A supplier of tools to joiners, shopfitters and training workshops needs a portable CNC router. It is an open-bottom machine that stands on boards, doors and floors too large for a benchtop machine, with a lift-off camera tower for lining up the cut with marks on the work. Users carry it by hand several times a day, sometimes from one side only. They cut wood and plastics indoors, in dust, and control it wirelessly from their own tablet.

They already use a common trim router motor, which the machine must hold and switch. The cutter must not sink when power fails. Opening the guard or pressing stop must cut power to the axes and the cutter without relying on software, and neither may restart by itself. The camera tower comes off before cutting, and must go back to the same place without adjustment.

| Need | Target or limit |
|---|---|
| Volume | 300 a year |
| Cutting area | 152.4 x 203.2 mm (6 x 8 in) |
| Depth of cut below the surface | at least 15 mm |
| Speed | 100 mm/s across the work, 50 mm/s vertically |
| Side force at the cutter | 100 N |
| Trim router | barrel 69 mm, 1.5 kg, 120 V, 7 A |
| Supply | 120 V, at most 1,050 W, IEC 60320 C14 inlet |
| Vacuum hose | 35 mm |
| Mass with camera tower | at most 22 kg |
| Size when carried, tower off, guard shut | at most 600 wide, 430 deep, 360 mm high |
| Carrying load on either side | 190 N upward with the machine level, 180 N with it hanging from that side |
| Camera's reference after refitting | within ±0.5 mm |

---

**What holds it on the board**

The machine has no table, so its weight has to resist the cutter. I plan for 18.6 kg with the camera tower and 18.1 kg, or 178 N, without it when cutting. To stand the brief's 100 N, the rubber feet need a friction coefficient of at least 100 / 178 = 0.56. Dusty wood may give less, so the grip has no reserve and heavy cuts will need a clamp. Two quick clamps come with the machine and hold a wing of the base to a board's edge, one in front of the handle and one behind it. At 150 N each they bring the coefficient down to 100 / (178 + 300) = 0.21 against a straight slide. At the far end of X, though, 100 N along Y turns the machine about the clamped wing with 32 N m. The clamps press about 60 mm from the wing's middle and the weight 274 mm on average, so that takes 32 / (178 x 0.274 + 300 x 0.06) = 0.48, and the far side needs a hold-down as well. A floor has no edge for them and the middle of a large board or door has none within reach, so a hold-down for both has to be worked out and pull-tested. The trim router can get there: 0.18 N m on the 1.59 mm radius of a 1/8 inch cutter is 113 N.

**Three axes round an open window**

The work stands still, so all three axes ride above it. A gantry runs front to back (Y), a carriage runs across it (X), and a slide carries the router (Z). An arm on a single Y rail would be lighter, but at the far end of X the bit hangs 248 mm from that rail, and 100 N of vertical force would twist it with 25 N m. I use two rails, 326 mm apart, beside a window of 246 by 229 mm.

From stop to stop X runs 154 mm and Y 205 mm, 1.6 and 1.8 mm more than the cutting area, so a full-size job doesn't touch the stops. Z runs 83 mm, which takes the tip from 64 mm above the work to 19 mm into it.

For the drives I compare belts with screws. A NEMA 23 stepper gives about 0.6 N m while running. On a 20-tooth, 2 mm pitch pulley of 6.4 mm radius that is 94 N, too little even before friction. A 2 mm lead screw would have to turn at 3,000 rpm for 100 mm/s, where a stepper has little torque left. A four-start screw of 12.7 mm lead needs 472 rpm and gives 2π x 0.6 x 0.6 / 0.0127, or about 180 N, at 60% efficiency. The screw is the motor's own shaft, so there is no coupling, and the motor's bearings take the thrust.

A Y screw on the centre line would cross the window. Two screws would add a motor of about 1.1 kg and a second drive to keep in step. One screw above the right rail is enough: with the bit 252 mm away, 100 N makes 25 N m of yaw, and the blocks' 76 mm spacing turns that into a couple of about 330 N, shared by both rails. The Y nut stands on a post bolted to a 90 mm aluminium spine, which spreads the thrust along the base plate.

Z has a shorter motor: 125 N running, against a slide of 24 N. That weight puts at most 24 x 12.7 / 2π = 49 N mm on the screw. I order the nut with 60 N mm of drag, and the motor's detent adds about 30, so the slide should stay up without a brake.

**Stiff where the rails sit, tough outside**

At 300 a year I don't want moulds, so the panels are routed from 12 mm HDPE, which takes knocks and needs no paint. Making only the base and the back plate in aluminium of the same thickness would add about 3.7 kg and pass the mass limit. HDPE is too soft to align rails, though. The Y rails therefore sit on a 3 mm aluminium base plate, their blocks under a 3 mm gantry plate, and the X rails on a milled 12 mm beam. No machine thread is cut in HDPE: machine screws through it end in cross dowels, tee nuts, lock nuts, an insert or a metal part.

A 100 N push along Y at the tip loads the two X rails, 98 mm apart, with about 160 N on the upper and 260 N on the lower at full depth. The two Z blocks, 65 mm apart, see almost the same. Size 15 guides carry kilonewtons, so deflection matters here, not strength.

Two 16 mm aluminium rings clamp the router, 33 mm apart between centres. The tip is 72 mm below the lower one, so the rings take 218 and 318 N. A single ring would have to hold the same 7.2 N m within its own 16 mm. Each ring is bored whole to 69.05 mm and slit afterwards.

**Hanging from one handle**

Handles on the gantry would put the carrying load through the Y blocks and move with the axis. I stand them on wings of the base, 28 mm outside the frames. The worst case is the machine hanging from one handle: 180 N x 182 mm = 33 N m in a wing of 174 by 12 mm. The feet's grooves run toward the handles, so they take only two 10 by 3 mm notches from that section, and the stress there is about 8.5 MPa. One groove across the wing would leave 9 mm and raise it to 14 MPa. Under the handle, the mortise and the screws' counterbores bring it to about 13 MPa, roughly half of HDPE's yield stress. Three M6 screws with wide washers hold each handle, at about 1.1 kN each.

For carrying, a 10 mm ball-lock pin goes through the left handle into the left frame and locks the gantry to the base. With the machine stood on end, the gantry's 14 kg or so load it with 137 N. Across the 28 mm between handle and frame that makes 3.8 N m, or 39 MPa in the pin. While the machine cuts, the pin is kept in a second hole across the same handle.

**Chips, mains and moving cords**

A printed nylon nozzle draws chips through a slot 68 mm behind the bit and ends in a 35 mm port. The guard is a polycarbonate sheet bent hot, with side panes on HDPE arms. It swings 113 degrees and rests on the frames at both ends. At the front stop the base's front bar still reaches 2 mm past the guard's face and leaves a gap of 5 mm under its edge, but 20 mm at the notches that let it pass the rails and the front stop; with a bar 14 mm shorter, that edge would hang 19 mm above the open work.

The electrics sit in a bay at the back of the gantry, with a small wireless computer that serves the user's tablet. A fan blows filtered air in over the drivers. An aluminium tray lines the 120 V side, because HDPE burns. The stop button breaks the 24 V feed to the drivers, the holding relay and the router relay. The guard switch feeds both the start button and the contact by which the holding relay holds itself, so stop or guard drops axes and router together until someone presses start with the guard shut. A start button wired past that switch would keep the axes live for as long as it was held.

The router's 7 mm cord flexes with X and Z, and I want a bend radius of at least 24.5 mm. Behind the carriage its two runs lie 49.5 mm apart in height and 5 mm in depth, which gives 24.9 mm. The bow beside the router should keep about 26 mm at full depth, still to be tested.

**The camera tower**

The tower is printed in PLA and straddles the base's front bar. Its two pins, 48 mm apart, drop into holes with 0.05 mm of play. At the far edge of its marker frame, 240 mm behind the pins, that allows about ±0.28 mm.

**Putting it together**

The base plate takes its pins and spine first, then the base. Slide, beam and carriage are built on the bench and go into the gantry, and the side frames, shelf and top rail close round them. The cover's leads are long enough to plug on while it stands off. The gantry is lowered with its rails. The left rail is tightened against its pins, and the right one as the gantry runs past. The nut post is tightened after them, so that the screw sets its position. For service, two pinch screws free the router.

**Against the brief**

- Volume: not shown. The plan has no moulds, but the hours of routing, printing and assembly for 300 a year have to be worked out; not costed.
- Cutting area: met, 154 by 205 mm between stops. Depth: met, 19 mm of reach, and the 1/8 inch cutter has a 16 mm neck.
- Speeds: within the screws' and motors' reach by calculation; to be tested.
- Side force: the drives meet it with 180 N. Near a board's edge it isn't shown, since clamps on one wing still ask 0.48 of the feet. Missed on a floor and in the middle of a large board. The hold-down still has to be worked out for all three. Grip without a clamp is to be tested, and so is deflection, since the HDPE back plate and the single Z rail are in the path. I claim no accuracy under load.
- Router and inlet: met, with a 69.05 mm bore for the 69 mm barrel, a 30 A relay for its 7 A and a C14 inlet. Hose: the port is 35 mm outside, and its fit in the user's hose is to be tried. Wireless control: to be tested.
- Power: met in continuous running at about 990 W: 840 W for the router, 24 V x 5 A = 120 W for the drives and about 30 W for electronics and losses. Short peaks of the router can go higher, past the limit, and I still have to ask the buyer whether it covers them.
- Mass: met at 18.6 kg, to be confirmed on the scales.
- Carried size: met at 543 by 396 by 321 mm, with the travel pin's head, and with the gantry pinned about 55 mm forward of mid-position. Without the pin it could run to its rear stop, where the machine is 553 mm deep and misses the limit.
- One-sided lift: met in the wing; the handle joint is to be tested for creep.
- Camera reference: met, ±0.28 mm.
- Holding without power: met by calculation, to be tested with a worn nut.
- Stop and guard: missed, because the circuit has one channel, and a welded contact would keep the axes or the cutter live; otherwise met in the circuit's logic, to be tested. The cutter also coasts down. A second channel must cover a welded contact, and a lock must hold the guard shut until the cutter stands still.

Some weak spots remain, and I accept only those that can't hurt anyone. The stop button rides on the gantry and passes behind the left handle in the front third of Y. It must move to a spot that the handle never covers, still to be found. The travel pin is put in by hand, and without it a tilted machine can let the gantry run to its stop. Its 14 kg can trap a hand, so it needs a catch that locks by itself. Over the window the guard's front edge is 19 mm above the work, and a finger can reach the cutter 64 mm behind the sheet's face. The guard needs a movable lower edge that follows the work there and rides up over the front bar. The guard's notches for the rails and the front stop leave 17 mm above the base plate, and beside the left rail a finger can get through them to the cutter as well, so the movable edge must close them too. Near the rear of Y the suction slot lies over the base plate instead of the window. Wood dust is bad for the lungs, so a pickup that draws at the bit there has to be worked out. With the tower on, the guard closes only when the gantry is pushed back by hand, and the tower must come off before any cut because its frame lies in the bit's path.

The model that follows doesn't have the stop button's new place, the guard's movable edge and its lock, the second channel, the gantry's catch, the rear dust pickup or the hold-down. All of them hold up its release, since each one protects the user. The two quick clamps are bought and packed loose, and aren't in the model either.

design.py (build123d, millimetres) builds the pieces and their assembly, and ends with product, the parts list, where each made piece names the folder of its shop programs. Its other words: bodies: what moves as one, the first standing still; joins: how the copies of a body hold; joints: a tree, each at 0 in the pose drawn; after: joints that move first; lifts_off: kept on by its weight, or free to be pulled out; stops: copies that meet at the end of a range; couples: gears, screws, belts and cables; cables: drawn only; order: each copy with the way it comes from, and how far; show: about six seconds of the product at work; comes_out: pulls right out; digs: goes into the ground; yearly: how many are made in a year; spec: the ratings, loads, sizes and flows of such a product; drives: what moves each axis; tools: tool points with their payload; unit: two parts of one bought reducer or screw. Part 1 of 3:

FILE: design.py
"""Portable open-bottom CNC router with a lift-off camera tower.

Sizes are in the machine's own axes: X to the right from the middle of the base, Y back from the base plate's front edge, Z up from the work.
"""
import math
from itertools import product as combinations

from build123d import *


RIGHT, LEFT, BACK, FRONT, UP, DOWN = (Vector(v) for v in ((1, 0, 0), (-1, 0, 0), (0, 1, 0), (0, -1, 0), (0, 0, 1), (0, 0, -1)))
ORIGIN = Vector()
CUT = Mode.SUBTRACT


def pair(middle, half):
    return [middle - half, middle + half]


# ---------------------------------------------------------------- sizes

# From stop to stop, X and Y run a little over the cutting area of 6 by 8 inches
X_RANGE, Y_RANGE, Z_RANGE = (-2, 152), (-101, 104), (-65, 18)
GUARD_SWING, Y_PARKED = 113, 90
BIT_X, BIT_Y, BIT_TIP = -83, 152, 46

# Stock
PANEL, SKIN, BAR, GLAZING, COVER_T, SOLE_T = 12, 3, 10, 2, 1.5, 2
CORNER, EDGE_R, DADO, DADO_PLAY = 3.5, 3, 3, 0.15

# ISO metric screws
PITCH = {3: 0.5, 4: 0.7, 5: 0.8, 6: 1}
CLEARANCE = {2.9: 3.4, 3: 3.4, 4: 4.5, 5: 5.5, 6: 6.6}
CAP_HEAD = {3: (5.5, 3, 2.5), 4: (7, 4, 3), 5: (8.5, 5, 4)}
BUTTON_HEAD = {3: (5.7, 1.65, 2), 4: (7.6, 2.2, 2.5), 5: (9.5, 2.75, 3), 6: (10.5, 3.3, 4)}
HEX_HEAD = {4: (7, 2.8)}
PILOT, WASHER_T, PLAIN_WASHER_T, WAVE_WASHER_T = 2.2, 2, 1, 0.5
SAFETY_WASHER_T = {4: 0.5, 5: 0.6}
SPRUNG_T = PLAIN_WASHER_T + WAVE_WASHER_T

# Machine screws in HDPE end in cross dowels, tee nuts, an insert or a metal plate
DOWEL_D, DOWEL_TIP = 10, 7
TEE_FLANGE, TEE_BARREL, TEE_LENGTH, TEE_SUNK = 15, 6.5, 8, 1.5
INSERT_D = 4

# ISO 2338 pins and their reamed holes
PIN_D, PIN_PRESS, PIN_SLIP, PIN_LOOSE, PIN_GLUED = 4, 3.98, 4.02, 4.05, 4.1

# NEMA 23 steppers whose shaft is a 3/8-8 four-start screw
MOTOR, MOTOR_HOLES, MOTOR_PILOT, MOTOR_FLANGE, MOTOR_CAP = 56.4, 47.14, 38.1, 5, 11
LONG_MOTOR, SHORT_MOTOR = 62, 50
MOTOR_TIES = [(24.5, 11), (-11, 24.5), (-24.5, -11), (11, -24.5)]
SCREW_D, LEAD, STARTS = 9.5, 12.7, 4
X_SCREW, Y_SCREW = 220, 250
Z_SCREW = 145
NUT_D, NUT_LENGTH, NUT_FLANGE, NUT_HOLES = 21, 32, 4, 29

# Size 15 profile guides: HG series on Y, the lower EG series on X and Z
RAIL_W, RAIL_PITCH, BLOCK_W, BLOCK_HOLES = 15, 60, 34, 26
HG_RAIL, HG_HEIGHT, HG_BLOCK = 15, 28, 61
EG_RAIL, EG_HEIGHT, EG_BLOCK, EG_SEAT = 12.5, 24, 40, 7.2
HG_RAIL_THREAD, HG_THREAD, EG_THREAD = 8, 5, 6
STOP_D, STOP_H, STOP_SEAT = 16, 12, 7.5

# The X and Y home sensors see the flat head of a steel hexagon screw, the Z sensor a mild steel face larger than its eye, 6 before the hard stop
SENSOR_T, SENSOR_GAP, SENSOR_EYE = 7, 1.5, 10
Z_TARGET_D, Z_TARGET_THREAD, Z_TARGET_AT = 16, 7.5, (BIT_X + 22, 187)

# Base
BASE_HALF, BASE_R = 184, 16
BASE_FRONT, BASE_DEPTH = -15, 380  # the front bar stays under the guard at the front stop
WING_X, WING_Y = 262, (101, 275)
WINDOW_X, WINDOW_Y, WINDOW_LIP = (-128, 118), (26, 268), 13
INDEX_NOTCH_X = 152
BASE_TOP = SOLE_T + PANEL
DECK = BASE_TOP + SKIN
Y_RAIL_X, Y_RAIL_LENGTH = pair(0, 163), 344
HANDLE_X, HANDLE_T, HANDLE_R = 236, 20, 4
HANDLE_FOOT, MORTISE = (145, 231), 1.5
# For carrying, the travel pin goes through the left handle into the left frame; otherwise it is kept in a hole across the same handle
TRAVEL_PIN_D, TRAVEL_PIN_GRIP, TRAVEL_HOLE = 10, 70, 10.5
Y_CARRIED, NECK_Y, TRAVEL_Z, STOWED_Z = -55, (160, 216), 88, 108
POST_X, POST_Y, POST_ARM_Z = (112, 138), (330, 350), (71, 80)
SPINE_X, SPINE_Y, SPINE_H = (WINDOW_X[1], POST_X[1]), (240, POST_Y[0]), 25
POST_FLOAT, RAIL_FLOAT = 0.8, 0.6  # how far nut post and Y rails can shift on their screws before these are tightened
DOG_X, DOG_Y, DOG_D, DOG_H = -136, 254, 10, 22
# The sole's strips are short and run toward the handles, so that no groove lies across the base where a handle bends it
SOLE_SIZE, SOLE_SUNK, SOLE_GRIP, SOLE_R = (36, 10), 3, 0.6, 4
SOLE_STRIPS = [(side * x, y) for side in (-1, 1) for x, half in ((158, 165), (158, 60), (HANDLE_X, 60)) for y in pair(BASE_DEPTH / 2, half)]

# Gantry
GANTRY_Z = DECK + HG_HEIGHT
FLOOR_Z = GANTRY_Z + SKIN
FLOOR_TOP = FLOOR_Z + PANEL
INSIDE = 196
OUTSIDE = INSIDE + PANEL
FLOOR_Y, THROAT_Y, FOOT_X = (92, 328), 199, 143
Y_BLOCK_Y = (150, 226)
FRAME_TOP, FRAME_REAR, TOE_TOP = 249, 343, 115
FRAME_BROW, FRAME_KNEE, FRAME_INSTEP = (202, FRAME_TOP), (153, 179), (150, TOE_TOP)
REBATE = 7
WALL_Y, WALL_TOP = 274, 254
BAY_Y, BAY_REAR = WALL_Y + PANEL, 340.5
SHELF_Z, TOP_RAIL_Z, SKIRT_Y, TUNNEL_X = 120, 236, 314, 106
COVER_HALF, COVER_BEND = INSIDE - 0.5, 2
TRAY_X, TRAY_Y, TRAY_TOP, TRAY_REAR = (1 - INSIDE, 42), BAY_Y + COVER_T, TOP_RAIL_Z - 1, BAY_REAR - 1.5
TRAY_CORNER, TRAY_RELIEF = (-164, 166), 5
CABLE_PORT, PORT_SIZE, PORT_R = (173, 228), (28, 24), 9
SEAL_T, SEAL_GRIP, SEAL_HOLE = 5, 0.8, 5
LOOP_SLOT, LEAD_HOLES = (-10, 62), [(-176, 224), (-173, 174)]
LONG_SPACER, SHORT_SPACER = 20, 10  # under the cable clips
LOOP_Z, MAINS_LANE, SIGNAL_LANE = 106, LONG_SPACER, SHORT_SPACER  # the X loops' clips stand on spacers behind the carriage
BOW_Z, BOW_TILT, BOW_R = (101, 226), 40, 52  # the cord's Z loop bows forward from a tilted clip on the Z plate's edge to one on the carriage's
SHELF_PORTS, SHELF_PORT_SIZE, LAMP_PORT = [(-95, 322), (108, 305), (174, 305)], (34, 10), (75, 305)
HOOD_Y, HOOD_WALL, HOOD_PLAY = 314, 2.5, 3
Y_MOTOR = Vector(167, 181, 90)
BRACKET_X, BRACE_Z = 136, 135
Y_PLATE_T = 8
PROBE_POSTS = [(130, 174), (150, 226)]  # where the loose leads of clip and touch plate are screwed to the floor
COIL_Y, COIL_Z, COIL_R, COIL_TURNS = 213, 92, 8, 5.5  # the touch plate's lead
STOP_BUTTON = Vector(-OUTSIDE, 289, 201)
MAIN_SWITCH = Vector(-OUTSIDE, 299, 153)
START_BUTTON = Vector(OUTSIDE, 324, 220)
SWITCH_PANEL, SWITCH_RECESS, SWITCH_DEPTH = 5, 29, 28  # the frames are thinned from inside to a panel that the switches clamp
BUSH_BORE, BUSH_D, BUSH_FLANGE, BUSH_T, BUSH_LENGTH, BUSH_PLAY = 19.5, 23, 28, 1.5, 3, 0.4  # the main switch's two bushes
SENSOR_BLOCK_Z = 214
NOZZLE_X, HOSE_D, NOZZLE_WALL = BIT_X + sum(X_RANGE) / 2, 35, 1.5
NOZZLE_MOUTH, NOZZLE_WAIST = (220, 170, 15), (270, 70, 19)  # Y, width and height

# X axis
BEAM_X, BEAM_Z, BEAM_Y = (-167, 126), (LOOP_Z + 16, 253), WALL_Y - PANEL  # the cord's loop rolls under its lower edge
X_SEAT_Y = BEAM_Y + 2
X_RAIL_LENGTH = 266
X_RAILS = [(-15, 236), (-25, 138)]
X_BLOCKS = [(-126, 236), (-70, 236), (-136, 138), (-70, 138)]
MOTOR_PLATE_T = 6
X_MOTOR = Vector(BEAM_X[1] + MOTOR_PLATE_T, 245.5, 178)
CARRIAGE_BACK = X_SEAT_Y - EG_HEIGHT
CARRIAGE_Y = CARRIAGE_BACK - BAR
CARRIAGE_X, CARRIAGE_Z = (-155, -49), (64, 256)
X_NUT_PLATE_T = 6

# Z axis
Z_SEAT_Y = CARRIAGE_Y + 1
Z_RAIL_LENGTH, Z_BLOCK_Z = 190, (151, 216)
SLIDE_BACK = Z_SEAT_Y - EG_HEIGHT
SLIDE_Y = SLIDE_BACK - BAR
SLIDE_X, SLIDE_Z, ARM_Z = pair(BIT_X, 27), (128, 279), (205, 226)
Z_MOTOR = Vector(-140, (SLIDE_BACK + CARRIAGE_Y) / 2, 112)
BARREL_D, CLAMP_BORE, RING_R, RING_T = 69, 69.05, 40, 16
LOWER_RING_Z, UPPER_RING_Z = 110, 143
CLAMP_SEAT, STRAP_T = 0.8, 3
PINCH_X, PINCH_Y, SLIT_Y = BIT_X - 44, 137, (158, 160)
COLLET_Z, NOSE_Z, CAP_Z = 71, 92, (209, 263)
CAP_SCREW_R, CAP_SCREW_ANGLE = 37, 52
COLLET_CONE = [(4.5, COLLET_Z), (5.5, COLLET_Z + 3), (4, COLLET_Z + 18)]
Z_TARGET_H = CARRIAGE_Y - SENSOR_T - SENSOR_GAP - SLIDE_BACK

# Guard, as it stands when shut
PIVOT, BOSS_R = Vector(0, 259, 254), 11
GUARD_X, GUARD_TOP = INSIDE + 0.3, 317
GUARD_FRONT, GUARD_R = 90, 40
GUARD_REAR, GUARD_GAP, ARM_R = 227, 1.5, 2
PANE_GAP, PANE_MARGIN = 0.5, 6  # from a pane's edge to the sheet, and to its M3 screws
GUARD_HEM, GUARD_NOTCH_Z = DECK + 2, DECK + HG_RAIL + 2
GUARD_NOTCHES = [(Y_RAIL_X[0] - 10, DOG_X + 10), pair(Y_RAIL_X[1], 10)]  # for the rails and the front stop
PIVOT_BORE, PIVOT_SHOULDER, PIVOT_THREAD = 8.2, 25, 10

# Electrics, as (X, Z) on the back plate and the cover
SUPPLY, TERMINALS, RELAY, COMPUTER = (-63, 205), (-135, 156), (-76, 156), (-3, 156)
INLET, FAN, VENTS, EARTH_STUD = (-125, 156), (154, 186), (-100, 208), (-168, 178)
FAN_T, FAN_GUARD_T, FILTER_T, CLIP_T, TERMINAL_T, TERMINAL_LENGTH = 10, 1, 2, 1, 1, 12
SERVICE_LOOP, SERVICE_Y, SERVICE_R = (-74, 173), 324, (10, 14, 18, 22)  # spare length in the leads to the cover
BOARD, BOARD_SIZE, BOARD_T, BOARD_LIFT = (118, 173), (148, 72), 1.6, 6
BOARD_HOLES = list(combinations((-70, 0, 70), (-32, 32)))
SOCKETS = {"X motor": (-57, 31), "Y motor": (-42, 31), "Z motor": (-27, 31), "spare motor": (-12, 31), "fan": (11, 31), "start": (22, 31),
           "guard": (33, 31), "stop": (46, 30), "power": (59, 29), "probe": (-58, -31), "Y home": (-46, -31), "Z home": (-32, -31),
           "X home": (-18, -31), "lamp": (14, -31), "relay": (26, -30), "computer": (52, -31)}

# Camera tower
TOWER_X, TOWER_W, TOWER_Y, TOWER_TOP = -3, 53, (-29, 18), (145, 125)
TOWER_FOOT_W, TOWER_FOOT_Y, TOWER_FOOT_H = 74, (-42, 53), 40.5
TOWER_WALL, GLUE_LINE = 4, 0.15
TOWER_SLOPE = math.degrees(math.atan2(TOWER_TOP[0] - TOWER_TOP[1], TOWER_Y[1] - TOWER_Y[0]))
TOWER_SEAM, TOWER_LIFT = 122, DECK + 4
CAMERA_HINGE, CAMERA_TILT, CAMERA_CORD, KNUCKLE = (2, 25, 17), 60, (-11, -9, 10), (9, 18)
LAMP_Z, LAMP_D = 71, 58
MARKER_T, MARKER_Y = 3, (41.5, 250)

# ---------------------------------------------------------------- where the repeated parts sit

MACHINE = Rot(0, 0, 90)
RAISED = Pos(PIVOT) * Rot(-GUARD_SWING, 0, 0) * Pos(-PIVOT)
ROUTER = Pos(BIT_X, BIT_Y, 0)
BOARD_PLANE = Plane((BOARD[0], BAY_Y + BOARD_LIFT, BOARD[1]), LEFT, BACK)
PATTERNS = []


class Pattern:
    """Copies of one piece on one link: the seat of each, and the way its own Z points."""

    def __init__(self, piece, link, seats, way, across=None, d=0, length=0):
        self.piece, self.link, self.seats, self.way, self.d, self.length = piece, link, [Vector(s) for s in seats], way, d, length
        self.across = across
        self.places = [Plane(s, x_dir=across, z_dir=way).location for s in self.seats]
        first = 1 + sum(len(p.seats) for p in PATTERNS if p.piece == piece)
        self.copies = [f"{piece}-{first + k}" for k in range(len(self.seats))]
        PATTERNS.append(self)

    def under(self, piece, depth, turned=False):
        """A washer, spacer or nut on each of these screws, so far under its head."""
        return Pattern(piece, self.link, [s - self.way * depth for s in self.seats], -self.way if turned else self.way)

    def locked(self):
        """A serrated safety washer under each head."""
        return self.under(f"Safety washer M{self.d}", SAFETY_WASHER_T[self.d])

    def sprung(self):
        """A plain washer on the plastic, and on it a wave washer that follows its creep."""
        return [self.under(f"Washer M{self.d}", SPRUNG_T), self.under(f"Wave washer M{self.d}", WAVE_WASHER_T)]

    def dowelled(self, across, tip=DOWEL_TIP):
        """A cross dowel near the tip of each of these screws; it is pushed in from the side across."""
        seats = [s - self.way * (self.length - tip) for s in self.seats]
        return Pattern("Cross dowel" if self.d == 6 else "Short cross dowel", self.link, seats, self.way, across, self.d)

    def screwed(self, kind, d, length, thickness, holes=((0, 0),)):
        """The screws through these holes of the first copy."""
        return screws(kind, d, length, self.link, [self.point(u, v, thickness) for u, v in holes], self.way)

    def point(self, *local):
        return (self.places[0] * Pos(*local)).position


def screws(kind, d, length, link, seats, way):
    return Pattern(f"{kind} screw {'' if kind == 'Tapping' else 'M'}{d}x{length}", link, seats, way, d=d, length=length)


def grid(*axes):
    return list(combinations(*(a if isinstance(a, (list, tuple)) else [a] for a in axes)))


def frame_screws(side, y, *heights, length=35):
    return screws("Button", 5, length, "gantry", grid(side * (OUTSIDE + WASHER_T), y, heights), RIGHT * side)


def pins(length, link, seats, way):
    return Pattern(f"Pin {PIN_D}x{length}", link, seats, way, d=PIN_D, length=length)


def rail_holes(length, middle=0):
    count = int((length - 20) // RAIL_PITCH) + 1
    return [middle + RAIL_PITCH * (k - (count - 1) / 2) for k in range(count)]


def motor_holes(middle):
    return pair(middle, MOTOR_HOLES / 2)


def block_holes(*middles):
    return [v for middle in middles for v in pair(middle, BLOCK_HOLES / 2)]


# Base: screw sizes
Y_RAILS = Pattern("Y rail", "base", grid(Y_RAIL_X, BASE_DEPTH / 2, DECK), UP, BACK)
Y_RAIL_SCREWS = screws("Cap", 5, 10, "base", grid(Y_RAIL_X, rail_holes(Y_RAIL_LENGTH, BASE_DEPTH / 2), BASE_TOP - SAFETY_WASHER_T[5]), DOWN)
BASE_SCREWS = screws("Countersunk", 3, 12, "base", grid((-123, -47, 29, 105), (19, 366), DECK) + grid((-85, 67), 282, DECK), UP)
BASE_WASHERS, BASE_NUTS = BASE_SCREWS.under("Washer M3", 6.5, turned=True), BASE_SCREWS.under("Lock nut M3", 7, turned=True)
RAIL_PINS = pins(6, "base", grid(Y_RAIL_X[0] + (RAIL_W + PIN_D) / 2, pair(BASE_DEPTH / 2, 150), BASE_TOP), UP)
HANDLE_SCREWS = screws("Button", 6, 40, "base", grid(pair(0, HANDLE_X + HANDLE_T / 2), [sum(HANDLE_FOOT) / 2 + y for y in (-26, 0, 26)], 4), DOWN)
HANDLE_WASHERS, HANDLE_DOWELS = HANDLE_SCREWS.under("Large washer M6", 1.6), HANDLE_SCREWS.dowelled(RIGHT)
SPINE_SCREWS = screws("Cap", 5, 16, "base", grid(sum(SPINE_X) / 2, [SPINE_Y[0] + 6 + 18 * k for k in range(4)], BASE_TOP - SAFETY_WASHER_T[5]), DOWN)
Y_RAIL_WASHERS, SPINE_WASHERS = Y_RAIL_SCREWS.locked(), SPINE_SCREWS.locked()
POST_SCREWS = screws("Cap", 5, 30, "base", grid(sum(SPINE_X) / 2, POST_Y[1] + PLAIN_WASHER_T, (DECK + 8, DECK + 19)), BACK)
POST_WASHERS = POST_SCREWS.under("Washer M5", PLAIN_WASHER_T)
Y_STOPS = Pattern("Stop", "base", grid(DOG_X, [DOG_Y + end + math.copysign((STOP_D + DOG_D) / 2, end) for end in Y_RANGE], DECK), UP)
Y_STOP_SCREWS = screws("Cap", 4, 16, "base", [s + UP * STOP_SEAT for s in Y_STOPS.seats], UP)
Y_STOP_NUTS = Y_STOP_SCREWS.under("Lock nut M4", STOP_SEAT + SKIN, turned=True)
Y_NUT_SCREWS = screws("Cap", 3, 12, "base", grid(Y_MOTOR.X, POST_Y[0] - NUT_FLANGE, pair(Y_MOTOR.Z, NUT_HOLES / 2)), FRONT)

# Gantry: screw sizes
Y_BLOCKS = Pattern("Long block", "gantry", grid(Y_RAIL_X, Y_BLOCK_Y, DECK), UP, BACK)
Y_BLOCK_SCREWS = screws("Cap", 4, 8, "gantry", grid(block_holes(*Y_RAIL_X), block_holes(*Y_BLOCK_Y), FLOOR_Z + SAFETY_WASHER_T[4]), UP)
DOG_SCREW = screws("Cap", 5, 16, "gantry", [(DOG_X, DOG_Y, FLOOR_Z + SAFETY_WASHER_T[5])], UP)
Y_BLOCK_WASHERS, DOG_WASHER = Y_BLOCK_SCREWS.locked(), DOG_SCREW.locked()
BLOCK_PINS = pins(6, "gantry", grid(pair(0, Y_RAIL_X[1] + (BLOCK_W + PIN_D) / 2), (Y_BLOCK_Y[0] - 19, Y_BLOCK_Y[1] + 19), FLOOR_Z), DOWN)
WALL_SCREWS = screws("Button", 5, 35, "gantry", grid((-110, -62, 90), WALL_Y + PANEL / 2, GANTRY_Z), DOWN)
SKIRT_SCREWS = screws("Button", 5, 35, "gantry", grid((-110, 90), SKIRT_Y + PANEL / 2, GANTRY_Z), DOWN)
BRACKET_SCREWS = screws("Button", 5, 30, "gantry", grid(pair(Y_MOTOR.X, 14), Y_MOTOR.Y + PANEL / 2, GANTRY_Z), DOWN)
FOOT_SCREWS = [screws("Button", 5, 35, "gantry", grid(x, (108, 210, 308), FLOOR_Z - SPRUNG_T), DOWN) for x in pair(0, INSIDE + PANEL / 2)]
FOOT_WASHERS = [washers for p in FOOT_SCREWS for washers in p.sprung()]
TOP_RAIL_SCREWS = [frame_screws(side, y, TOP_RAIL_Z + PANEL / 2) for side, y in ((-1, 293), (1, 328))]
SHELF_SCREWS = [frame_screws(side, 328, SHELF_Z + PANEL / 2) for side in (-1, 1)]
WALL_END_SCREWS = [frame_screws(-1, WALL_Y + PANEL / 2, 78, 126), frame_screws(1, WALL_Y + PANEL / 2, 185), frame_screws(1, WALL_Y + PANEL / 2, 126, length=50)]
SENSOR_BLOCK_SCREW, SKIRT_END_SCREW = frame_screws(-1, 256, SENSOR_BLOCK_Z), frame_screws(-1, SKIRT_Y + PANEL / 2, 88)
FRAME_SCREWS = [*TOP_RAIL_SCREWS, *SHELF_SCREWS, *WALL_END_SCREWS, SENSOR_BLOCK_SCREW, SKIRT_END_SCREW]
FRAME_WASHERS = [p.under("Large washer M5", WASHER_T) for p in FRAME_SCREWS]
Y_MOTOR_SCREWS = screws("Cap", 5, 25, "gantry", grid(motor_holes(Y_MOTOR.X), Y_MOTOR.Y - MOTOR_FLANGE, motor_holes(Y_MOTOR.Z)), FRONT)
BRACE_FRONT_SCREW = screws("Button", 5, 35, "gantry", [(166, Y_MOTOR.Y - WASHER_T, BRACE_Z + PANEL / 2)], FRONT)
BRACE_WASHER = BRACE_FRONT_SCREW.under("Large washer M5", WASHER_T)
BRACE_REAR_SCREW = screws("Button", 5, 35, "gantry", [(176, BAY_Y, BRACE_Z + PANEL / 2)], BACK)
TOUCH_PLATE_SCREW = Pattern("Thumb screw", "gantry", [(BRACKET_X - SKIN, 204, BRACE_Z + PANEL / 2)], LEFT, d=3, length=12)
TOUCH_PLATE_INSERT = TOUCH_PLATE_SCREW.under("Insert M3", SKIN)
BEAM_SCREWS = screws("Button", 5, 25, "gantry", grid((-120, -8, 104), BEAM_Y - WASHER_T, 211) + grid((-135, -8, 85), BEAM_Y - WASHER_T, 164), FRONT)
BEAM_WASHERS, BEAM_NUTS = BEAM_SCREWS.under("Large washer M5", WASHER_T), BEAM_SCREWS.under("Tee nut", WASHER_T + 2 * PANEL - TEE_SUNK, turned=True)
X_RAIL_SEATS = Pattern("X rail", "gantry", [(x, X_SEAT_Y, z) for x, z in X_RAILS], FRONT, RIGHT)
X_RAIL_SCREWS = screws("Cap", 4, 16, "gantry", [p for x, z in X_RAILS for p in grid(rail_holes(X_RAIL_LENGTH, x), X_SEAT_Y - EG_SEAT, z)], FRONT)
X_STOPS = Pattern("Stop", "gantry", [(X_BLOCKS[0][0] - EG_BLOCK / 2 + X_RANGE[0] - STOP_D / 2, BEAM_Y, 230),
                                     (CARRIAGE_X[1] + X_NUT_PLATE_T + X_RANGE[1] + STOP_D / 2, BEAM_Y, 164)], FRONT)
X_STOP_SCREWS = screws("Cap", 4, 16, "gantry", [s + FRONT * STOP_SEAT for s in X_STOPS.seats], FRONT)
X_PLATE_SCREWS = screws("Countersunk", 4, 16, "gantry", grid(X_MOTOR.X, BEAM_Y + PANEL / 2, X_MOTOR.Z + 13), RIGHT)
X_MOTOR_FRONT_SCREWS = screws("Cap", 5, 10, "gantry", grid(X_MOTOR.X + MOTOR_FLANGE, motor_holes(X_MOTOR.Y)[0], motor_holes(X_MOTOR.Z)), RIGHT)
X_MOTOR_REAR_SCREWS = screws("Cap", 4, 20, "gantry", grid(X_MOTOR.X + MOTOR_FLANGE, motor_holes(X_MOTOR.Y)[1], motor_holes(X_MOTOR.Z)), RIGHT)
LUG_SCREWS = screws("Button", 5, 25, "gantry", grid(pair(0, INSIDE - PANEL / 2), BAY_Y - 3, PIVOT.Z - BOSS_R), BACK)
LUG_WASHERS, BRACE_REAR_WASHERS = LUG_SCREWS.sprung(), BRACE_REAR_SCREW.sprung()
PIVOTS = [Pattern("Shoulder screw", "gantry", [PIVOT + way * (INSIDE - PANEL)], way, d=6, length=PIVOT_THREAD) for way in (LEFT, RIGHT)]
PIVOT_WASHERS = [p.under("Washer M6", 0, turned=True) for p in PIVOTS]
PIVOT_NUTS = [p.under("Lock nut M6", 1.6, turned=True) for p in PIVOTS]
HOOD_SCREWS = screws("Tapping", 2.9, 9.5, "gantry", grid(pair(Y_MOTOR.X, 22), (320, 335), SHELF_Z - HOOD_WALL), DOWN)
NOZZLE_SCREWS = screws("Tapping", 2.9, 13, "gantry", grid(pair(NOZZLE_X, 84), NOZZLE_MOUTH[0] + 6, FLOOR_Z) + grid(pair(NOZZLE_X, 40), 300, FLOOR_Z), UP)
WALL_DOWELS = [p.dowelled(BACK) for p in (WALL_SCREWS, *WALL_END_SCREWS)]
SKIRT_DOWELS = [p.dowelled(BACK) for p in (SKIRT_SCREWS, SKIRT_END_SCREW)]
FOOT_DOWELS = [p.dowelled(way, DOWEL_TIP - SPRUNG_T) for p, way in zip(FOOT_SCREWS, (RIGHT, LEFT))]
TOP_RAIL_DOWELS, SHELF_DOWELS, BRACE_DOWELS = ([p.dowelled(UP) for p in ends] for ends in (TOP_RAIL_SCREWS, SHELF_SCREWS, (BRACE_FRONT_SCREW, BRACE_REAR_SCREW)))
BRACKET_DOWELS, SENSOR_BLOCK_DOWEL, LUG_DOWELS = BRACKET_SCREWS.dowelled(BACK), SENSOR_BLOCK_SCREW.dowelled(UP), LUG_SCREWS.dowelled(RIGHT)

# Electrics
X_TARGET = screws("Hex", 4, 8, "carriage", [(CARRIAGE_X[0], CARRIAGE_Y + BAR / 2, SENSOR_BLOCK_Z)], LEFT)
Y_TARGET = screws("Hex", 4, 8, "base", [(161, 338, POST_ARM_Z[0])], DOWN)
Z_TARGET_SCREW = screws("Cap", 4, 16, "slide", [(Z_TARGET_AT[0], SLIDE_Y, Z_TARGET_AT[1])], FRONT)
X_SENSOR = Pattern("Home sensor", "gantry", [X_TARGET.seats[0] + (X_RANGE[0] - HEX_HEAD[4][1] - SENSOR_GAP - SENSOR_T, SENSOR_EYE, 0)], RIGHT, FRONT)
Y_SENSOR = Pattern("Home sensor", "gantry", [(Y_TARGET.seats[0].X, Y_TARGET.seats[0].Y - Y_RANGE[1] - SENSOR_EYE, FLOOR_TOP)], UP, BACK)
Z_SENSOR = Pattern("Home sensor", "carriage", [(Z_TARGET_AT[0] + 2, CARRIAGE_Y, Z_TARGET_AT[1] + Z_RANGE[1] + SENSOR_EYE + 2)], FRONT, DOWN)
X_SENSOR_SCREW, Y_SENSOR_SCREW = (s.screwed("Tapping", 2.9, 16, SENSOR_T) for s in (X_SENSOR, Y_SENSOR))
Z_SENSOR_SCREW = Z_SENSOR.screwed("Button", 3, 16, SENSOR_T)
SWITCH_BUSHES = [Pattern("Switch bush", "gantry", [MAIN_SWITCH + RIGHT * depth], way) for depth, way in ((0, RIGHT), (SWITCH_PANEL + BUSH_T, LEFT))]
REED_HOLES = grid(pair(0, 7), -3.5)
GUARD_SWITCH = Pattern("Guard switch", "gantry", [(INSIDE, 110.5, 96)], LEFT, UP)
GUARD_MAGNET = Pattern("Guard magnet", "guard", [(GUARD_X - GLAZING, 106, TOE_TOP + 3.5)], LEFT, BACK)
GUARD_SWITCH_SCREWS, MAGNET_SCREWS = GUARD_SWITCH.screwed("Tapping", 2.9, 9.5, 2, REED_HOLES), GUARD_MAGNET.screwed("Tapping", 2.9, 13, 2, REED_HOLES)
WORK_LAMP = Pattern("Work lamp", "gantry", [(0, 209, GANTRY_Z)], DOWN, RIGHT)
WORK_LAMP_SCREWS = screws("Cap", 3, 8, "gantry", grid(pair(0, 64), 209, GANTRY_Z - 5), DOWN)
UNIT_HOLES = {SUPPLY: 186, TERMINALS: 38, RELAY: 43, COMPUTER: 75}
UNIT_SCREWS = screws("Tapping", 2.9, 13, "gantry", [p for (x, z), span in UNIT_HOLES.items() for p in grid(pair(x, span / 2), TRAY_Y + 2, z)], BACK)
BOARD_SCREWS = screws("Tapping", 2.9, 16, "gantry", [BOARD_PLANE.from_local_coords((u, v, BOARD_T)) for u, v in BOARD_HOLES], BACK)
BOARD_SPACERS = BOARD_SCREWS.under("Board spacer", BOARD_T + BOARD_LIFT)
COVER_SCREWS = screws("Tapping", 2.9, 9.5, "gantry", grid((-160, 0, 160), BAY_REAR + COVER_T, SHELF_Z + PANEL / 2), BACK)
COVER_TOP_SCREWS = screws("Tapping", 2.9, 9.5, "gantry", grid((-160, 0, 160), 326, TOP_RAIL_Z + PANEL + COVER_T), UP)
FAN_SCREWS = screws("Cap", 3, 20, "gantry", grid(pair(FAN[0], 16), BAY_REAR + COVER_T + FILTER_T, pair(FAN[1], 16)), BACK)
FAN_NUTS = FAN_SCREWS.under("Lock nut M3", FILTER_T + COVER_T + FAN_T + FAN_GUARD_T, turned=True)
INLET_SCREWS = screws("Cap", 3, 10, "gantry", grid(pair(INLET[0], 20), BAY_REAR + COVER_T + 3, INLET[1]), BACK)
INLET_NUTS = INLET_SCREWS.under("Lock nut M3", COVER_T + 3, turned=True)
EARTH_SCREW = screws("Cap", 4, 10, "gantry", [(EARTH_STUD[0], BAY_REAR + COVER_T, EARTH_STUD[1])], BACK)
EARTH_NUT = EARTH_SCREW.under("Lock nut M4", COVER_T + TERMINAL_T, turned=True)
COVER_TERMINAL = Pattern("Ring terminal M4", "gantry", [(EARTH_STUD[0], BAY_REAR, EARTH_STUD[1])], FRONT, RIGHT)
BEAM_TERMINAL = Pattern("Ring terminal M4", "gantry", [(BEAM_X[0], BEAM_Y + PANEL / 2, 146)], LEFT, UP)
GANTRY_TERMINAL = Pattern("Ring terminal M4", "gantry", [(-74, 300, FLOOR_Z)], UP, LEFT)
PLATE_TERMINAL = Pattern("Ring terminal M3", "gantry", [(BRACKET_X, TOUCH_PLATE_SCREW.seats[0].Y + 1, 70)], RIGHT, BACK)
PROBE_TERMINALS, COIL_TERMINALS = ([Pattern("Ring terminal M3", "gantry", [(x, y, FLOOR_TOP + k * TERMINAL_T)], UP, way) for k, way in enumerate((FRONT, BACK))]
                                   for x, y in PROBE_POSTS)
BEAM_EARTH_SCREW, GANTRY_EARTH_SCREW = BEAM_TERMINAL.screwed("Cap", 4, 8, TERMINAL_T), GANTRY_TERMINAL.screwed("Cap", 4, 10, TERMINAL_T)
GANTRY_EARTH_NUT = GANTRY_EARTH_SCREW.under("Lock nut M4", TERMINAL_T + SKIN, turned=True)
PLATE_TERMINAL_SCREW, PROBE_TERMINAL_SCREW = PLATE_TERMINAL.screwed("Button", 3, 4, TERMINAL_T), PROBE_TERMINALS[1].screwed("Tapping", 2.9, 9.5, TERMINAL_T)
COIL_TERMINAL_SCREW = COIL_TERMINALS[1].screwed("Tapping", 2.9, 9.5, TERMINAL_T)

# Cable clips, in the order in which the router's cord and the Z leads pass them
PLUG_CLIP = Pattern("Plug clip", "slide", [(-115, SLIDE_Y + BAR / 2, SLIDE_Z[1])], UP, BACK, d=11)
SLIDE_CLIP = Pattern("Cord clip", "slide", [(-90, SLIDE_BACK, 271)], BACK, RIGHT, d=7)
BOW_CLIP = Pattern("Cord clip", "slide", [(SLIDE_X[1] + LONG_SPACER, SLIDE_Y + BAR / 2, BOW_Z[1])], RIGHT, BACK.rotate(Axis.X, BOW_TILT), d=7)
EDGE_CLIP = Pattern("Cord clip", "carriage", [(CARRIAGE_X[1] + SHORT_SPACER, CARRIAGE_Y + BAR / 2, BOW_Z[0])], RIGHT, BACK, d=7)
LOOP_CLIP = Pattern("Cord clip", "carriage", [(-104, CARRIAGE_BACK + MAINS_LANE, LOOP_Z)], BACK, LEFT, d=7)
MAINS_CLIP = Pattern("Cord clip", "gantry", [(-18, WALL_Y, FLOOR_TOP + 14.5)], FRONT, LEFT, d=7)
MOTOR_CLIP = Pattern("Lead clip", "carriage", [(-60, CARRIAGE_BACK, 70)], BACK, LEFT, d=5)
CARRIAGE_CLIP = Pattern("Cable clip", "carriage", [(-95, CARRIAGE_BACK + SIGNAL_LANE, LOOP_Z)], BACK, LEFT, d=8)
SIGNAL_CLIP = Pattern("Cable clip", "gantry", [(12, CARRIAGE_BACK + SIGNAL_LANE + 14.5, FLOOR_TOP)], UP, LEFT, d=8)
PLUG_CLIP_SCREW, SLIDE_CLIP_SCREW = (c.screwed("Cap", 3, 8, CLIP_T) for c in (PLUG_CLIP, SLIDE_CLIP))
LOOP_CLIP_SCREW, BOW_CLIP_SCREW = (c.screwed("Cap", 3, 30, CLIP_T) for c in (LOOP_CLIP, BOW_CLIP))
CARRIAGE_CLIP_SCREW, EDGE_CLIP_SCREW = (c.screwed("Cap", 3, 16, CLIP_T) for c in (CARRIAGE_CLIP, EDGE_CLIP))
MAINS_CLIP_SCREW, SIGNAL_CLIP_SCREW = (c.screwed("Tapping", 2.9, 9.5, CLIP_T) for c in (MAINS_CLIP, SIGNAL_CLIP))
LOOP_SPACERS = [LOOP_CLIP.under("Long spacer", MAINS_LANE), CARRIAGE_CLIP.under("Short spacer", SIGNAL_LANE)]
BOW_SPACER, EDGE_SPACER = BOW_CLIP.under("Long spacer", LONG_SPACER), EDGE_CLIP.under("Short spacer", SHORT_SPACER)
MOTOR_CLIP_SCREW = screws("Cap", 3, 16, "carriage", [MOTOR_CLIP.seats[0] + FRONT * BAR], FRONT)
MOTOR_CLIP_NUT = MOTOR_CLIP_SCREW.under("Lock nut M3", BAR + CLIP_T, turned=True)

# Two clips keep the leads of probe and Y sensor in the tunnel's corner, off the Y screw and its nut
FLOOR_CLIP = Pattern("Lead clip", "gantry", [(182, 284, FLOOR_TOP)], UP, FRONT, d=5)
FRAME_CLIP = Pattern("Lead clip", "gantry", [(INSIDE, 301, 104)], LEFT, UP, d=5)
FLOOR_CLIP_SCREW, FRAME_CLIP_SCREW = (c.screwed("Tapping", 2.9, 9.5, CLIP_T) for c in (FLOOR_CLIP, FRAME_CLIP))

# Carriage: screw sizes
X_BLOCK_SEATS = Pattern("Short block", "carriage", [(x, X_SEAT_Y, z) for x, z in X_BLOCKS], FRONT, RIGHT)
X_BLOCK_SCREWS = screws("Cap", 4, 10, "carriage", [p for x, z in X_BLOCKS for p in grid(x, CARRIAGE_BACK - 5, block_holes(z))], FRONT)
Z_RAIL = Pattern("Z rail", "carriage", [(BIT_X, Z_SEAT_Y, sum(CARRIAGE_Z) / 2)], FRONT, UP)
Z_RAIL_SCREWS = screws("Cap", 4, 12, "carriage", grid(BIT_X, Z_SEAT_Y - EG_SEAT, rail_holes(Z_RAIL_LENGTH, sum(CARRIAGE_Z) / 2)), FRONT)
X_NUT_PLATE_SCREWS = screws("Cap", 4, 16, "carriage", grid(CARRIAGE_X[1] + X_NUT_PLATE_T, CARRIAGE_Y + BAR / 2, pair(X_MOTOR.Z, 27)), RIGHT)
X_NUT_SCREWS = screws("Cap", 3, 12, "carriage", grid(CARRIAGE_X[1] - NUT_FLANGE, X_MOTOR.Y, pair(X_MOTOR.Z, NUT_HOLES / 2)), LEFT)
Z_PLATE_SCREWS = screws("Countersunk", 4, 16, "carriage", grid(pair(Z_MOTOR.X, 18), CARRIAGE_Y + BAR / 2, Z_MOTOR.Z), DOWN)
Z_MOTOR_SCREWS = screws("Cap", 5, 10, "carriage", grid(motor_holes(Z_MOTOR.X), motor_holes(Z_MOTOR.Y), Z_MOTOR.Z - MOTOR_FLANGE), DOWN)
Z_LOWER_STOP = Pattern("Stop", "carriage", [Z_MOTOR + (23.5, 0, MOTOR_PLATE_T)], UP)
Z_UPPER_STOP = Pattern("Stop", "carriage", [(-111, CARRIAGE_Y, ARM_Z[0] + Z_RANGE[1] + STOP_D / 2)], FRONT)
Z_LOWER_STOP_SCREW = screws("Cap", 4, 12, "carriage", [Z_LOWER_STOP.seats[0] + UP * STOP_SEAT], UP)
Z_UPPER_STOP_SCREW = screws("Cap", 4, 16, "carriage", [Z_UPPER_STOP.seats[0] + FRONT * STOP_SEAT], FRONT)

# Slide: screw sizes
Z_BLOCKS = Pattern("Short block", "slide", grid(BIT_X, Z_SEAT_Y, Z_BLOCK_Z), FRONT, UP)
Z_BLOCK_SCREWS = screws("Cap", 4, 10, "slide", grid(block_holes(BIT_X), SLIDE_BACK - 5, Z_BLOCK_Z), FRONT)
Z_NUT_PLATE_SCREWS = screws("Cap", 4, 16, "slide", grid((-157, -121), SLIDE_Y + BAR / 2, ARM_Z[0] - BAR), DOWN)
STRAP_SCREWS = [screws("Cap", 3, 10, "slide", [(x, SLIDE_Y - STRAP_T, ARM_Z[0] - BAR / 2)], FRONT) for x in (-166, -105)]
Z_NUT_SCREWS = screws("Cap", 3, 12, "slide", grid(pair(Z_MOTOR.X, NUT_HOLES / 2), Z_MOTOR.Y, ARM_Z[0] + NUT_FLANGE), UP)
CLAMP_BACK_SCREWS = screws("Cap", 4, 16, "slide", grid(pair(BIT_X, 21.5), SLIDE_BACK, (UPPER_RING_Z - 8, UPPER_RING_Z + RING_T / 2)), BACK)
CLAMP_TIE_SCREWS = screws("Cap", 4, 45, "slide", grid(pair(BIT_X, 7), SLIDE_Y - 5.5, LOWER_RING_Z), DOWN)
CLAMP_PINS = pins(40, "slide", grid(pair(BIT_X, 14.5), SLIDE_Y - 5.5, LOWER_RING_Z + 4), UP)
PINCH_SCREWS = screws("Cap", 5, 35, "slide", grid(PINCH_X, PINCH_Y, (LOWER_RING_Z + RING_T / 2, UPPER_RING_Z + RING_T / 2)), FRONT)

# Guard and tower
SHEET_TOP_SCREWS = screws("Tapping", 2.9, 9.5, "guard", grid(pair(0, GUARD_X + PANEL / 2), (215, 140), GUARD_TOP + GLAZING), UP)
SHEET_FRONT_SCREWS = screws("Tapping", 2.9, 9.5, "guard", grid(pair(0, GUARD_X + PANEL / 2), GUARD_FRONT - GLAZING, (135, 262)), FRONT)
# The two screws along the sheet are M3, which leaves two diameters to the pane's edge
PANE_HOLES = {4: [(192, 248)], 3: [(150, GUARD_TOP - PANE_GAP - PANE_MARGIN), (GUARD_FRONT + PANE_GAP + PANE_MARGIN, 160)]}
PANE_SCREWS = [screws("Button", d, 20, "guard", [(way.X * (GUARD_X + PANEL), y, z) for y, z in holes], way) for d, holes in PANE_HOLES.items() for way in (LEFT, RIGHT)]
PANE_NUTS = [p.under(f"Lock nut M{p.d}", PANEL + GLAZING, turned=True) for p in PANE_SCREWS]
# The tower's pins are glued in while the foot stands on the base plate, so that they match its holes
TOWER_PINS = pins(12, "tower", grid(pair(TOWER_X, 24), 10, BASE_TOP + 12), DOWN)
LAMP_HOLES = grid(pair(0, 15), -11)
LAMP_SCREWS = screws("Cap", 3, 12, "tower", [(TOWER_X + u, TOWER_Y[1] - TOWER_WALL, LAMP_Z + v) for u, v in LAMP_HOLES], FRONT)

# ---------------------------------------------------------------- features


def outline(*corners):
    """A sketch through corners (u, v) or (u, v, radius)."""
    with BuildSketch() as sketch:
        with BuildLine():
            Polyline(*[c[:2] for c in corners], close=True)
        make_face()
        for u, v, *radius in corners:
            if radius and radius[0]:
                fillet(sketch.vertices().sort_by_distance((u, v, 0))[0], radius[0])
    return sketch.sketch


def oblong(u, v, radius=0):
    return outline((u[0], v[0], radius), (u[1], v[0], radius), (u[1], v[1], radius), (u[0], v[1], radius))


def along_x(sketch, x, thickness, mode=Mode.ADD):
    extrude(Plane.YZ.offset(x) * sketch, thickness, dir=RIGHT, mode=mode)


def along_y(sketch, y, thickness, mode=Mode.ADD):
    extrude(Plane.XZ.offset(-y) * sketch, thickness, dir=BACK, mode=mode)


def along_z(sketch, z, thickness, mode=Mode.ADD):
    extrude(Plane.XY.offset(z) * sketch, thickness, dir=UP, mode=mode)


def rounds(seats, way, d, start, end, mode=Mode.ADD):
    """A cylinder at each seat, from start to end along way."""
    with Locations(*[Plane(Vector(s) + way * (start + end) / 2, z_dir=way) for s in seats]):
        Cylinder(d / 2, abs(end - start), mode=mode)


def disc(d, start, end, mode=Mode.ADD):
    rounds([ORIGIN], UP, d, start, end, mode)


def turned(*corners, mode=Mode.ADD):
    revolve(Plane.XZ * outline(*corners), Axis.Z, mode=mode)


def hexagon(flats):
    return outline(*[(flats / math.sqrt(3) * math.cos(k * math.pi / 3), flats / math.sqrt(3) * math.sin(k * math.pi / 3)) for k in range(6)])


def drilled(seats, way, d, depth):
    """Blind holes against way, with the point of a 118 degree drill."""
    point = d / 2 / math.tan(math.radians(59))
    rounds(seats, way, d, 0, -depth, CUT)
    with Locations(*[Plane(Vector(s) - way * (depth + point / 2), z_dir=-way) for s in seats]):
        Cone(d / 2, 0, point, mode=CUT)


def clear(*patterns):
    for p in patterns:
        rounds(p.seats, p.way, CLEARANCE[p.d], 0, -p.length, CUT)


def counterbore(pattern, d, sunk=0):
    rounds(pattern.seats, pattern.way, d, -sunk, PANEL, CUT)


def countersink(pattern):
    clear(pattern)
    with Locations(*pattern.places):
        Cone(0.6, 1.125 * pattern.d, 1.125 * pattern.d - 0.6, align=(Align.CENTER, Align.CENTER, Align.MAX), mode=CUT)


def tap_through(*patterns):
    for p in patterns:
        rounds(p.seats, p.way, p.d, 0, -p.length - PANEL, CUT)


def tap_blind(*patterns):
    for p in patterns:
        drilled(p.seats, p.way, p.d - PITCH[p.d], p.length + 5 * PITCH[p.d])
        rounds(p.seats, p.way, p.d, 0, -p.length - 2 * PITCH[p.d], CUT)


def pilot(*patterns):
    for p in patterns:
        drilled(p.seats, p.way, PILOT, p.length + 1)


def dowel_holes(*patterns):
    """The screw's hole in the panel's edge, and the dowel's across it."""
    for p in patterns:
        drilled([s + p.way * 50 for s in p.seats], p.way, CLEARANCE[p.d], 50 + DOWEL_TIP + 1)
        rounds(p.seats, p.across, DOWEL_D, -HANDLE_T, HANDLE_T, CUT)


def reamed(pattern, d):
    rounds(pattern.seats, pattern.way, d, -PANEL, pattern.length + PANEL, CUT)


def rims(part, axis, *levels):
    """The edges of the flat faces at these levels along the axis."""
    return ShapeList(e for level in levels for f in part.faces().filter_by(axis).filter_by_position(axis, level - 0.01, level + 0.01) for e in f.edges())


# ---------------------------------------------------------------- base


def make_base():
    right = [(BASE_HALF, BASE_FRONT, BASE_R), (BASE_HALF, WING_Y[0], 10), (WING_X, WING_Y[0], BASE_R), (WING_X, WING_Y[1], BASE_R),
             (BASE_HALF, WING_Y[1], 10), (BASE_HALF, BASE_DEPTH + 1, BASE_R)]
    notch = [(INDEX_NOTCH_X - 4, BASE_FRONT, 4), (INDEX_NOTCH_X - 4, BASE_FRONT + 15, CORNER), (INDEX_NOTCH_X + 4, BASE_FRONT + 15, CORNER),
             (INDEX_NOTCH_X + 4, BASE_FRONT, 4)]
    with BuildPart() as base:
        along_z(outline(*notch, *right, *[(-x, y, r) for x, y, r in reversed(right)]), SOLE_T, PANEL)
        fillet(rims(base, Axis.Z, SOLE_T, BASE_TOP), EDGE_R)
        along_z(oblong(WINDOW_X, (WINDOW_Y[0] + WINDOW_LIP, WINDOW_Y[1]), 10), SOLE_T, PANEL, CUT)
        for x in pair(0, HANDLE_X + HANDLE_T / 2):
            mortise = oblong(pair(x, HANDLE_T / 2 + DADO_PLAY), (HANDLE_FOOT[0] - DADO_PLAY, HANDLE_FOOT[1] + DADO_PLAY), HANDLE_R)
            along_z(mortise, BASE_TOP - MORTISE, MORTISE, CUT)
        for x, y in SOLE_STRIPS:
            along_z(oblong(pair(x, SOLE_SIZE[0] / 2), pair(y, SOLE_SIZE[1] / 2), SOLE_R), SOLE_T, SOLE_SUNK, CUT)
        clear(BASE_SCREWS, HANDLE_SCREWS)
        counterbore(BASE_WASHERS, 10)
        counterbore(HANDLE_WASHERS, 19)
        counterbore(Y_RAIL_WASHERS, 10)
        counterbore(SPINE_WASHERS, 10)
        counterbore(Y_STOP_NUTS, 11)
    return base.part


def make_base_plate():
    with BuildPart() as plate:
        along_z(oblong(pair(0, BASE_HALF - 2), (1, BASE_DEPTH - 1), BASE_R), BASE_TOP, SKIN)
        along_z(oblong(WINDOW_X, WINDOW_Y, 12), BASE_TOP, SKIN, CUT)
        rounds(Y_RAIL_WASHERS.seats, UP, Y_RAIL_SCREWS.d + 2 * RAIL_FLOAT, 0, SKIN, CUT)
        reamed(RAIL_PINS, PIN_PRESS)
        reamed(TOWER_PINS, PIN_LOOSE)
        clear(SPINE_SCREWS, Y_STOP_SCREWS)
        countersink(BASE_SCREWS)
    return plate.part


def make_sole():
    """A rubber strip, a tenth wider than the groove that it is pressed into."""
    with BuildPart() as sole:
        along_z(oblong(pair(0, SOLE_SIZE[0] / 2), pair(0, SOLE_SIZE[1] / 2 + SOLE_GRIP), SOLE_R), 0, SOLE_T + SOLE_SUNK)
    return sole.part


def make_handle():
    foot = BASE_TOP - MORTISE
    with BuildPart() as handle:
        along_x(outline((HANDLE_FOOT[0], foot), (HANDLE_FOOT[1], foot), (HANDLE_FOOT[1], 45, 20), (216, 75, 20), (216, 128, 8), (248, 128, 23),
                        (248, 214, 32), (127, 194, 20), (127, 128, 23), (160, 128, 8), (160, 75, 20), (HANDLE_FOOT[0], 45, 20)), HANDLE_X, HANDLE_T)
        along_x(outline((148, 147, 8), (226, 147, 13), (226, 188, 12), (207, 188, 10), (193, 178, 16), (148, 177, 9)), HANDLE_X, HANDLE_T, CUT)
        fillet(rims(handle, Axis.X, HANDLE_X, HANDLE_X + HANDLE_T).filter_by(lambda e: e.center().Z > foot + 1), HANDLE_R)
        dowel_holes(HANDLE_DOWELS)
        rounds([(HANDLE_X, sum(NECK_Y) / 2, TRAVEL_Z)], RIGHT, TRAVEL_HOLE, 0, HANDLE_T, CUT)
        rounds([(HANDLE_X + HANDLE_T / 2, NECK_Y[0], STOWED_Z)], BACK, TRAVEL_PIN_D + 0.1, 0, TRAVEL_PIN_GRIP, CUT)
    return handle.part


def make_spine():
    """Takes the nut post's thrust, and spreads its moment along the base plate beside the right rail"""
    with BuildPart() as spine:
        along_z(oblong(SPINE_X, SPINE_Y, 1), DECK, SPINE_H)
        tap_blind(SPINE_SCREWS, POST_SCREWS)
    return spine.part

def make_nut_post():
    """Bolted to the spine's end, it reaches through the floor's slot to the Y screw"""
    (left, right), (low, high), foot, top = pair(Y_MOTOR.X, NUT_D / 2), POST_ARM_Z, DECK + 1, Y_MOTOR.Z + 20
    with BuildPart() as post:
        along_y(outline((POST_X[0], foot), (POST_X[1], foot), (POST_X[1], low, 5), (right, low, 2), (right, top, 3), (left, top, 3), (left, high, 4.5),
                        (POST_X[0], high, 10)), POST_Y[0], POST_Y[1] - POST_Y[0])
        rounds([Y_MOTOR], BACK, 12, 0, Y_SCREW, CUT)
        rounds(POST_SCREWS.seats, FRONT, POST_SCREWS.d + 2 * POST_FLOAT, 0, POST_SCREWS.length, CUT)
        tap_blind(Y_NUT_SCREWS, Y_TARGET)
    return post.part


def make_stop():
    with BuildPart() as stop:
        disc(STOP_D, 0, STOP_H)
        chamfer(stop.edges().sort_by(Axis.Z)[-1], 0.5)
        disc(CLEARANCE[4], 0, STOP_H, CUT)
        disc(8, STOP_SEAT, STOP_H, CUT)
    return stop.part


def make_stop_dog():
    with BuildPart() as dog:
        disc(DOG_D, 0, DOG_H)
        chamfer(dog.edges().sort_by(Axis.Z)[-1], 0.5)
        disc(5, 0, DOG_H, CUT)
    return dog.part


# ---------------------------------------------------------------- gantry


def floor_outline(half, front):
    """A U, open to the front, with a slot from the rear for the nut post."""
    slot_x, slot_y = (POST_X[0] - 2, POST_X[1] + 2), POST_Y[0] - Y_RANGE[1] - 3
    return outline((-half, front), (-FOOT_X, front, 8), (-FOOT_X, THROAT_Y, 6), (122, THROAT_Y, 6), (122, 168, 8), (FOOT_X, 160, 6),
                   (FOOT_X, front, 8), (half, front), (half, FLOOR_Y[1]), (slot_x[1], FLOOR_Y[1], 3), (slot_x[1], slot_y, CORNER),
                   (slot_x[0], slot_y, CORNER), (slot_x[0], FLOOR_Y[1], 3), (-half, FLOOR_Y[1]))


def make_gantry_plate():
    with BuildPart() as plate:
        along_z(floor_outline(INSIDE - 1, 118), GANTRY_Z, SKIN)
        clear(Y_BLOCK_SCREWS, DOG_SCREW, WALL_SCREWS, SKIRT_SCREWS, BRACKET_SCREWS, NOZZLE_SCREWS, GANTRY_EARTH_SCREW)
        reamed(BLOCK_PINS, PIN_PRESS)
        tap_through(WORK_LAMP_SCREWS)
        rounds([(*LAMP_PORT, GANTRY_Z)], UP, 8, 0, SKIN, CUT)
    return plate.part


def make_floor():
    with BuildPart() as floor:
        along_z(floor_outline(OUTSIDE, FLOOR_Y[0]), FLOOR_Z, PANEL)
        fillet(rims(floor, Axis.Z, FLOOR_TOP).filter_by(lambda e: e.center().Y < THROAT_Y + 1), EDGE_R)
        earth = GANTRY_TERMINAL.seats[0]
        for x, y in (((-105, 35), (219, 247)), ((-182, -FOOT_X - EDGE_R), (119, 170)), ((earth.X - 30, earth.X + 7), pair(earth.Y, 7))):
            along_z(oblong(x, y, 5), FLOOR_Z, PANEL, CUT)
        clear(WALL_SCREWS, SKIRT_SCREWS, BRACKET_SCREWS, *FOOT_SCREWS)
        drilled(WORK_LAMP_SCREWS.seats, DOWN, CLEARANCE[5], WORK_LAMP_SCREWS.length + PANEL)
        counterbore(Y_BLOCK_WASHERS, 8)
        counterbore(NOZZLE_SCREWS, 8)
        counterbore(DOG_WASHER, 10)
        pilot(Y_SENSOR_SCREW, PROBE_TERMINAL_SCREW, COIL_TERMINAL_SCREW, SIGNAL_CLIP_SCREW, FLOOR_CLIP_SCREW)
        rounds([(*LAMP_PORT, FLOOR_Z)], UP, 8, 0, PANEL, CUT)
    return floor.part


def side_frame(side):
    """The blank that both frames share, with the rebate for the guard's pane and the housings for back plate and shelf."""
    def layer(depth):
        return min(side * INSIDE, side * (INSIDE + depth))

    with BuildPart() as frame:
        along_x(outline((FLOOR_Y[0], FLOOR_TOP), (FLOOR_Y[1], FLOOR_TOP), (FRAME_REAR, 117, 20), (FRAME_REAR, FRAME_TOP, 8),
                        (PIVOT.Y + 14, FRAME_TOP, 4), (PIVOT.Y, PIVOT.Z - 15.5, BOSS_R + 1), (PIVOT.Y - 14, FRAME_TOP, 4),
                        (*FRAME_BROW, 8), (*FRAME_KNEE, 15), (*FRAME_INSTEP, 25), (FLOOR_Y[0] + 2, TOE_TOP, 8)), layer(PANEL), PANEL)
        fillet(rims(frame, Axis.X, side * INSIDE, side * OUTSIDE).filter_by(lambda e: e.center().Z > FLOOR_TOP + 1), EDGE_R)
        along_x(outline((240, FRAME_TOP + 5), (240, FRAME_TOP - REBATE, 4.5), (FRAME_BROW[0] + 4, FRAME_TOP - REBATE, 4),
                        (FRAME_KNEE[0] + REBATE, FRAME_KNEE[1] - 2, 8), (FRAME_INSTEP[0] + REBATE, TOE_TOP - REBATE, 32),
                        (116, TOE_TOP - REBATE, 4.5), (116, FRAME_TOP + 5)), layer(GLAZING), GLAZING, CUT)
        along_x(oblong((WALL_Y - DADO_PLAY, BAY_Y + DADO_PLAY), (FLOOR_TOP, FRAME_TOP)), layer(DADO), DADO, CUT)
        along_x(oblong((BAY_Y, FRAME_REAR), (SHELF_Z - DADO_PLAY, SHELF_Z + PANEL + DADO_PLAY)), layer(DADO), DADO, CUT)
        clear(*FRAME_SCREWS)
        dowel_holes(*FOOT_DOWELS)
    return frame.part


def make_left_frame():
    with BuildPart() as frame:
        add(side_frame(-1))
        for switch in (STOP_BUTTON, MAIN_SWITCH):
            recess = oblong((WALL_Y + 0.5, switch.Y + SWITCH_RECESS / 2), pair(switch.Z, SWITCH_RECESS / 2), 8)
            along_x(recess, SWITCH_PANEL - OUTSIDE, PANEL, CUT)
        rounds([STOP_BUTTON], RIGHT, 22.3, 0, PANEL, CUT)  # IEC 60947-5-1 22 mm panel hole
        rounds([MAIN_SWITCH], RIGHT, BUSH_D + BUSH_PLAY, 0, PANEL, CUT)
        rounds([MAIN_SWITCH], RIGHT, BUSH_FLANGE + BUSH_PLAY, 0, BUSH_T, CUT)
        rounds([(-OUTSIDE, sum(NECK_Y) / 2 - Y_CARRIED, TRAVEL_Z)], RIGHT, TRAVEL_HOLE, 0, PANEL, CUT)  # for the travel pin
    return frame.part


def make_switch_bush():
    """One from each side keeps the main switch and its nut off the frame's polyethylene; the outer one lies flush, under the bezel"""
    with BuildPart() as bush:
        disc(BUSH_FLANGE, 0, BUSH_T)
        disc(BUSH_D, 0, BUSH_LENGTH)
        chamfer(bush.edges().sort_by(Axis.Z)[-1], 0.5)
        disc(BUSH_BORE, 0, BUSH_LENGTH, CUT)
    return bush.part


def make_right_frame():
    with BuildPart() as frame:
        add(side_frame(1))
        rounds([START_BUTTON], LEFT, SWITCH_RECESS, SWITCH_PANEL, PANEL, CUT)
        rounds([START_BUTTON], LEFT, 19.2, 0, PANEL, CUT)
        pilot(GUARD_SWITCH_SCREWS, FRAME_CLIP_SCREW)
    return frame.part


def cable_port(grip=0):
    return oblong(*[pair(middle, size / 2 + grip) for middle, size in zip(CABLE_PORT, PORT_SIZE)], PORT_R + grip)
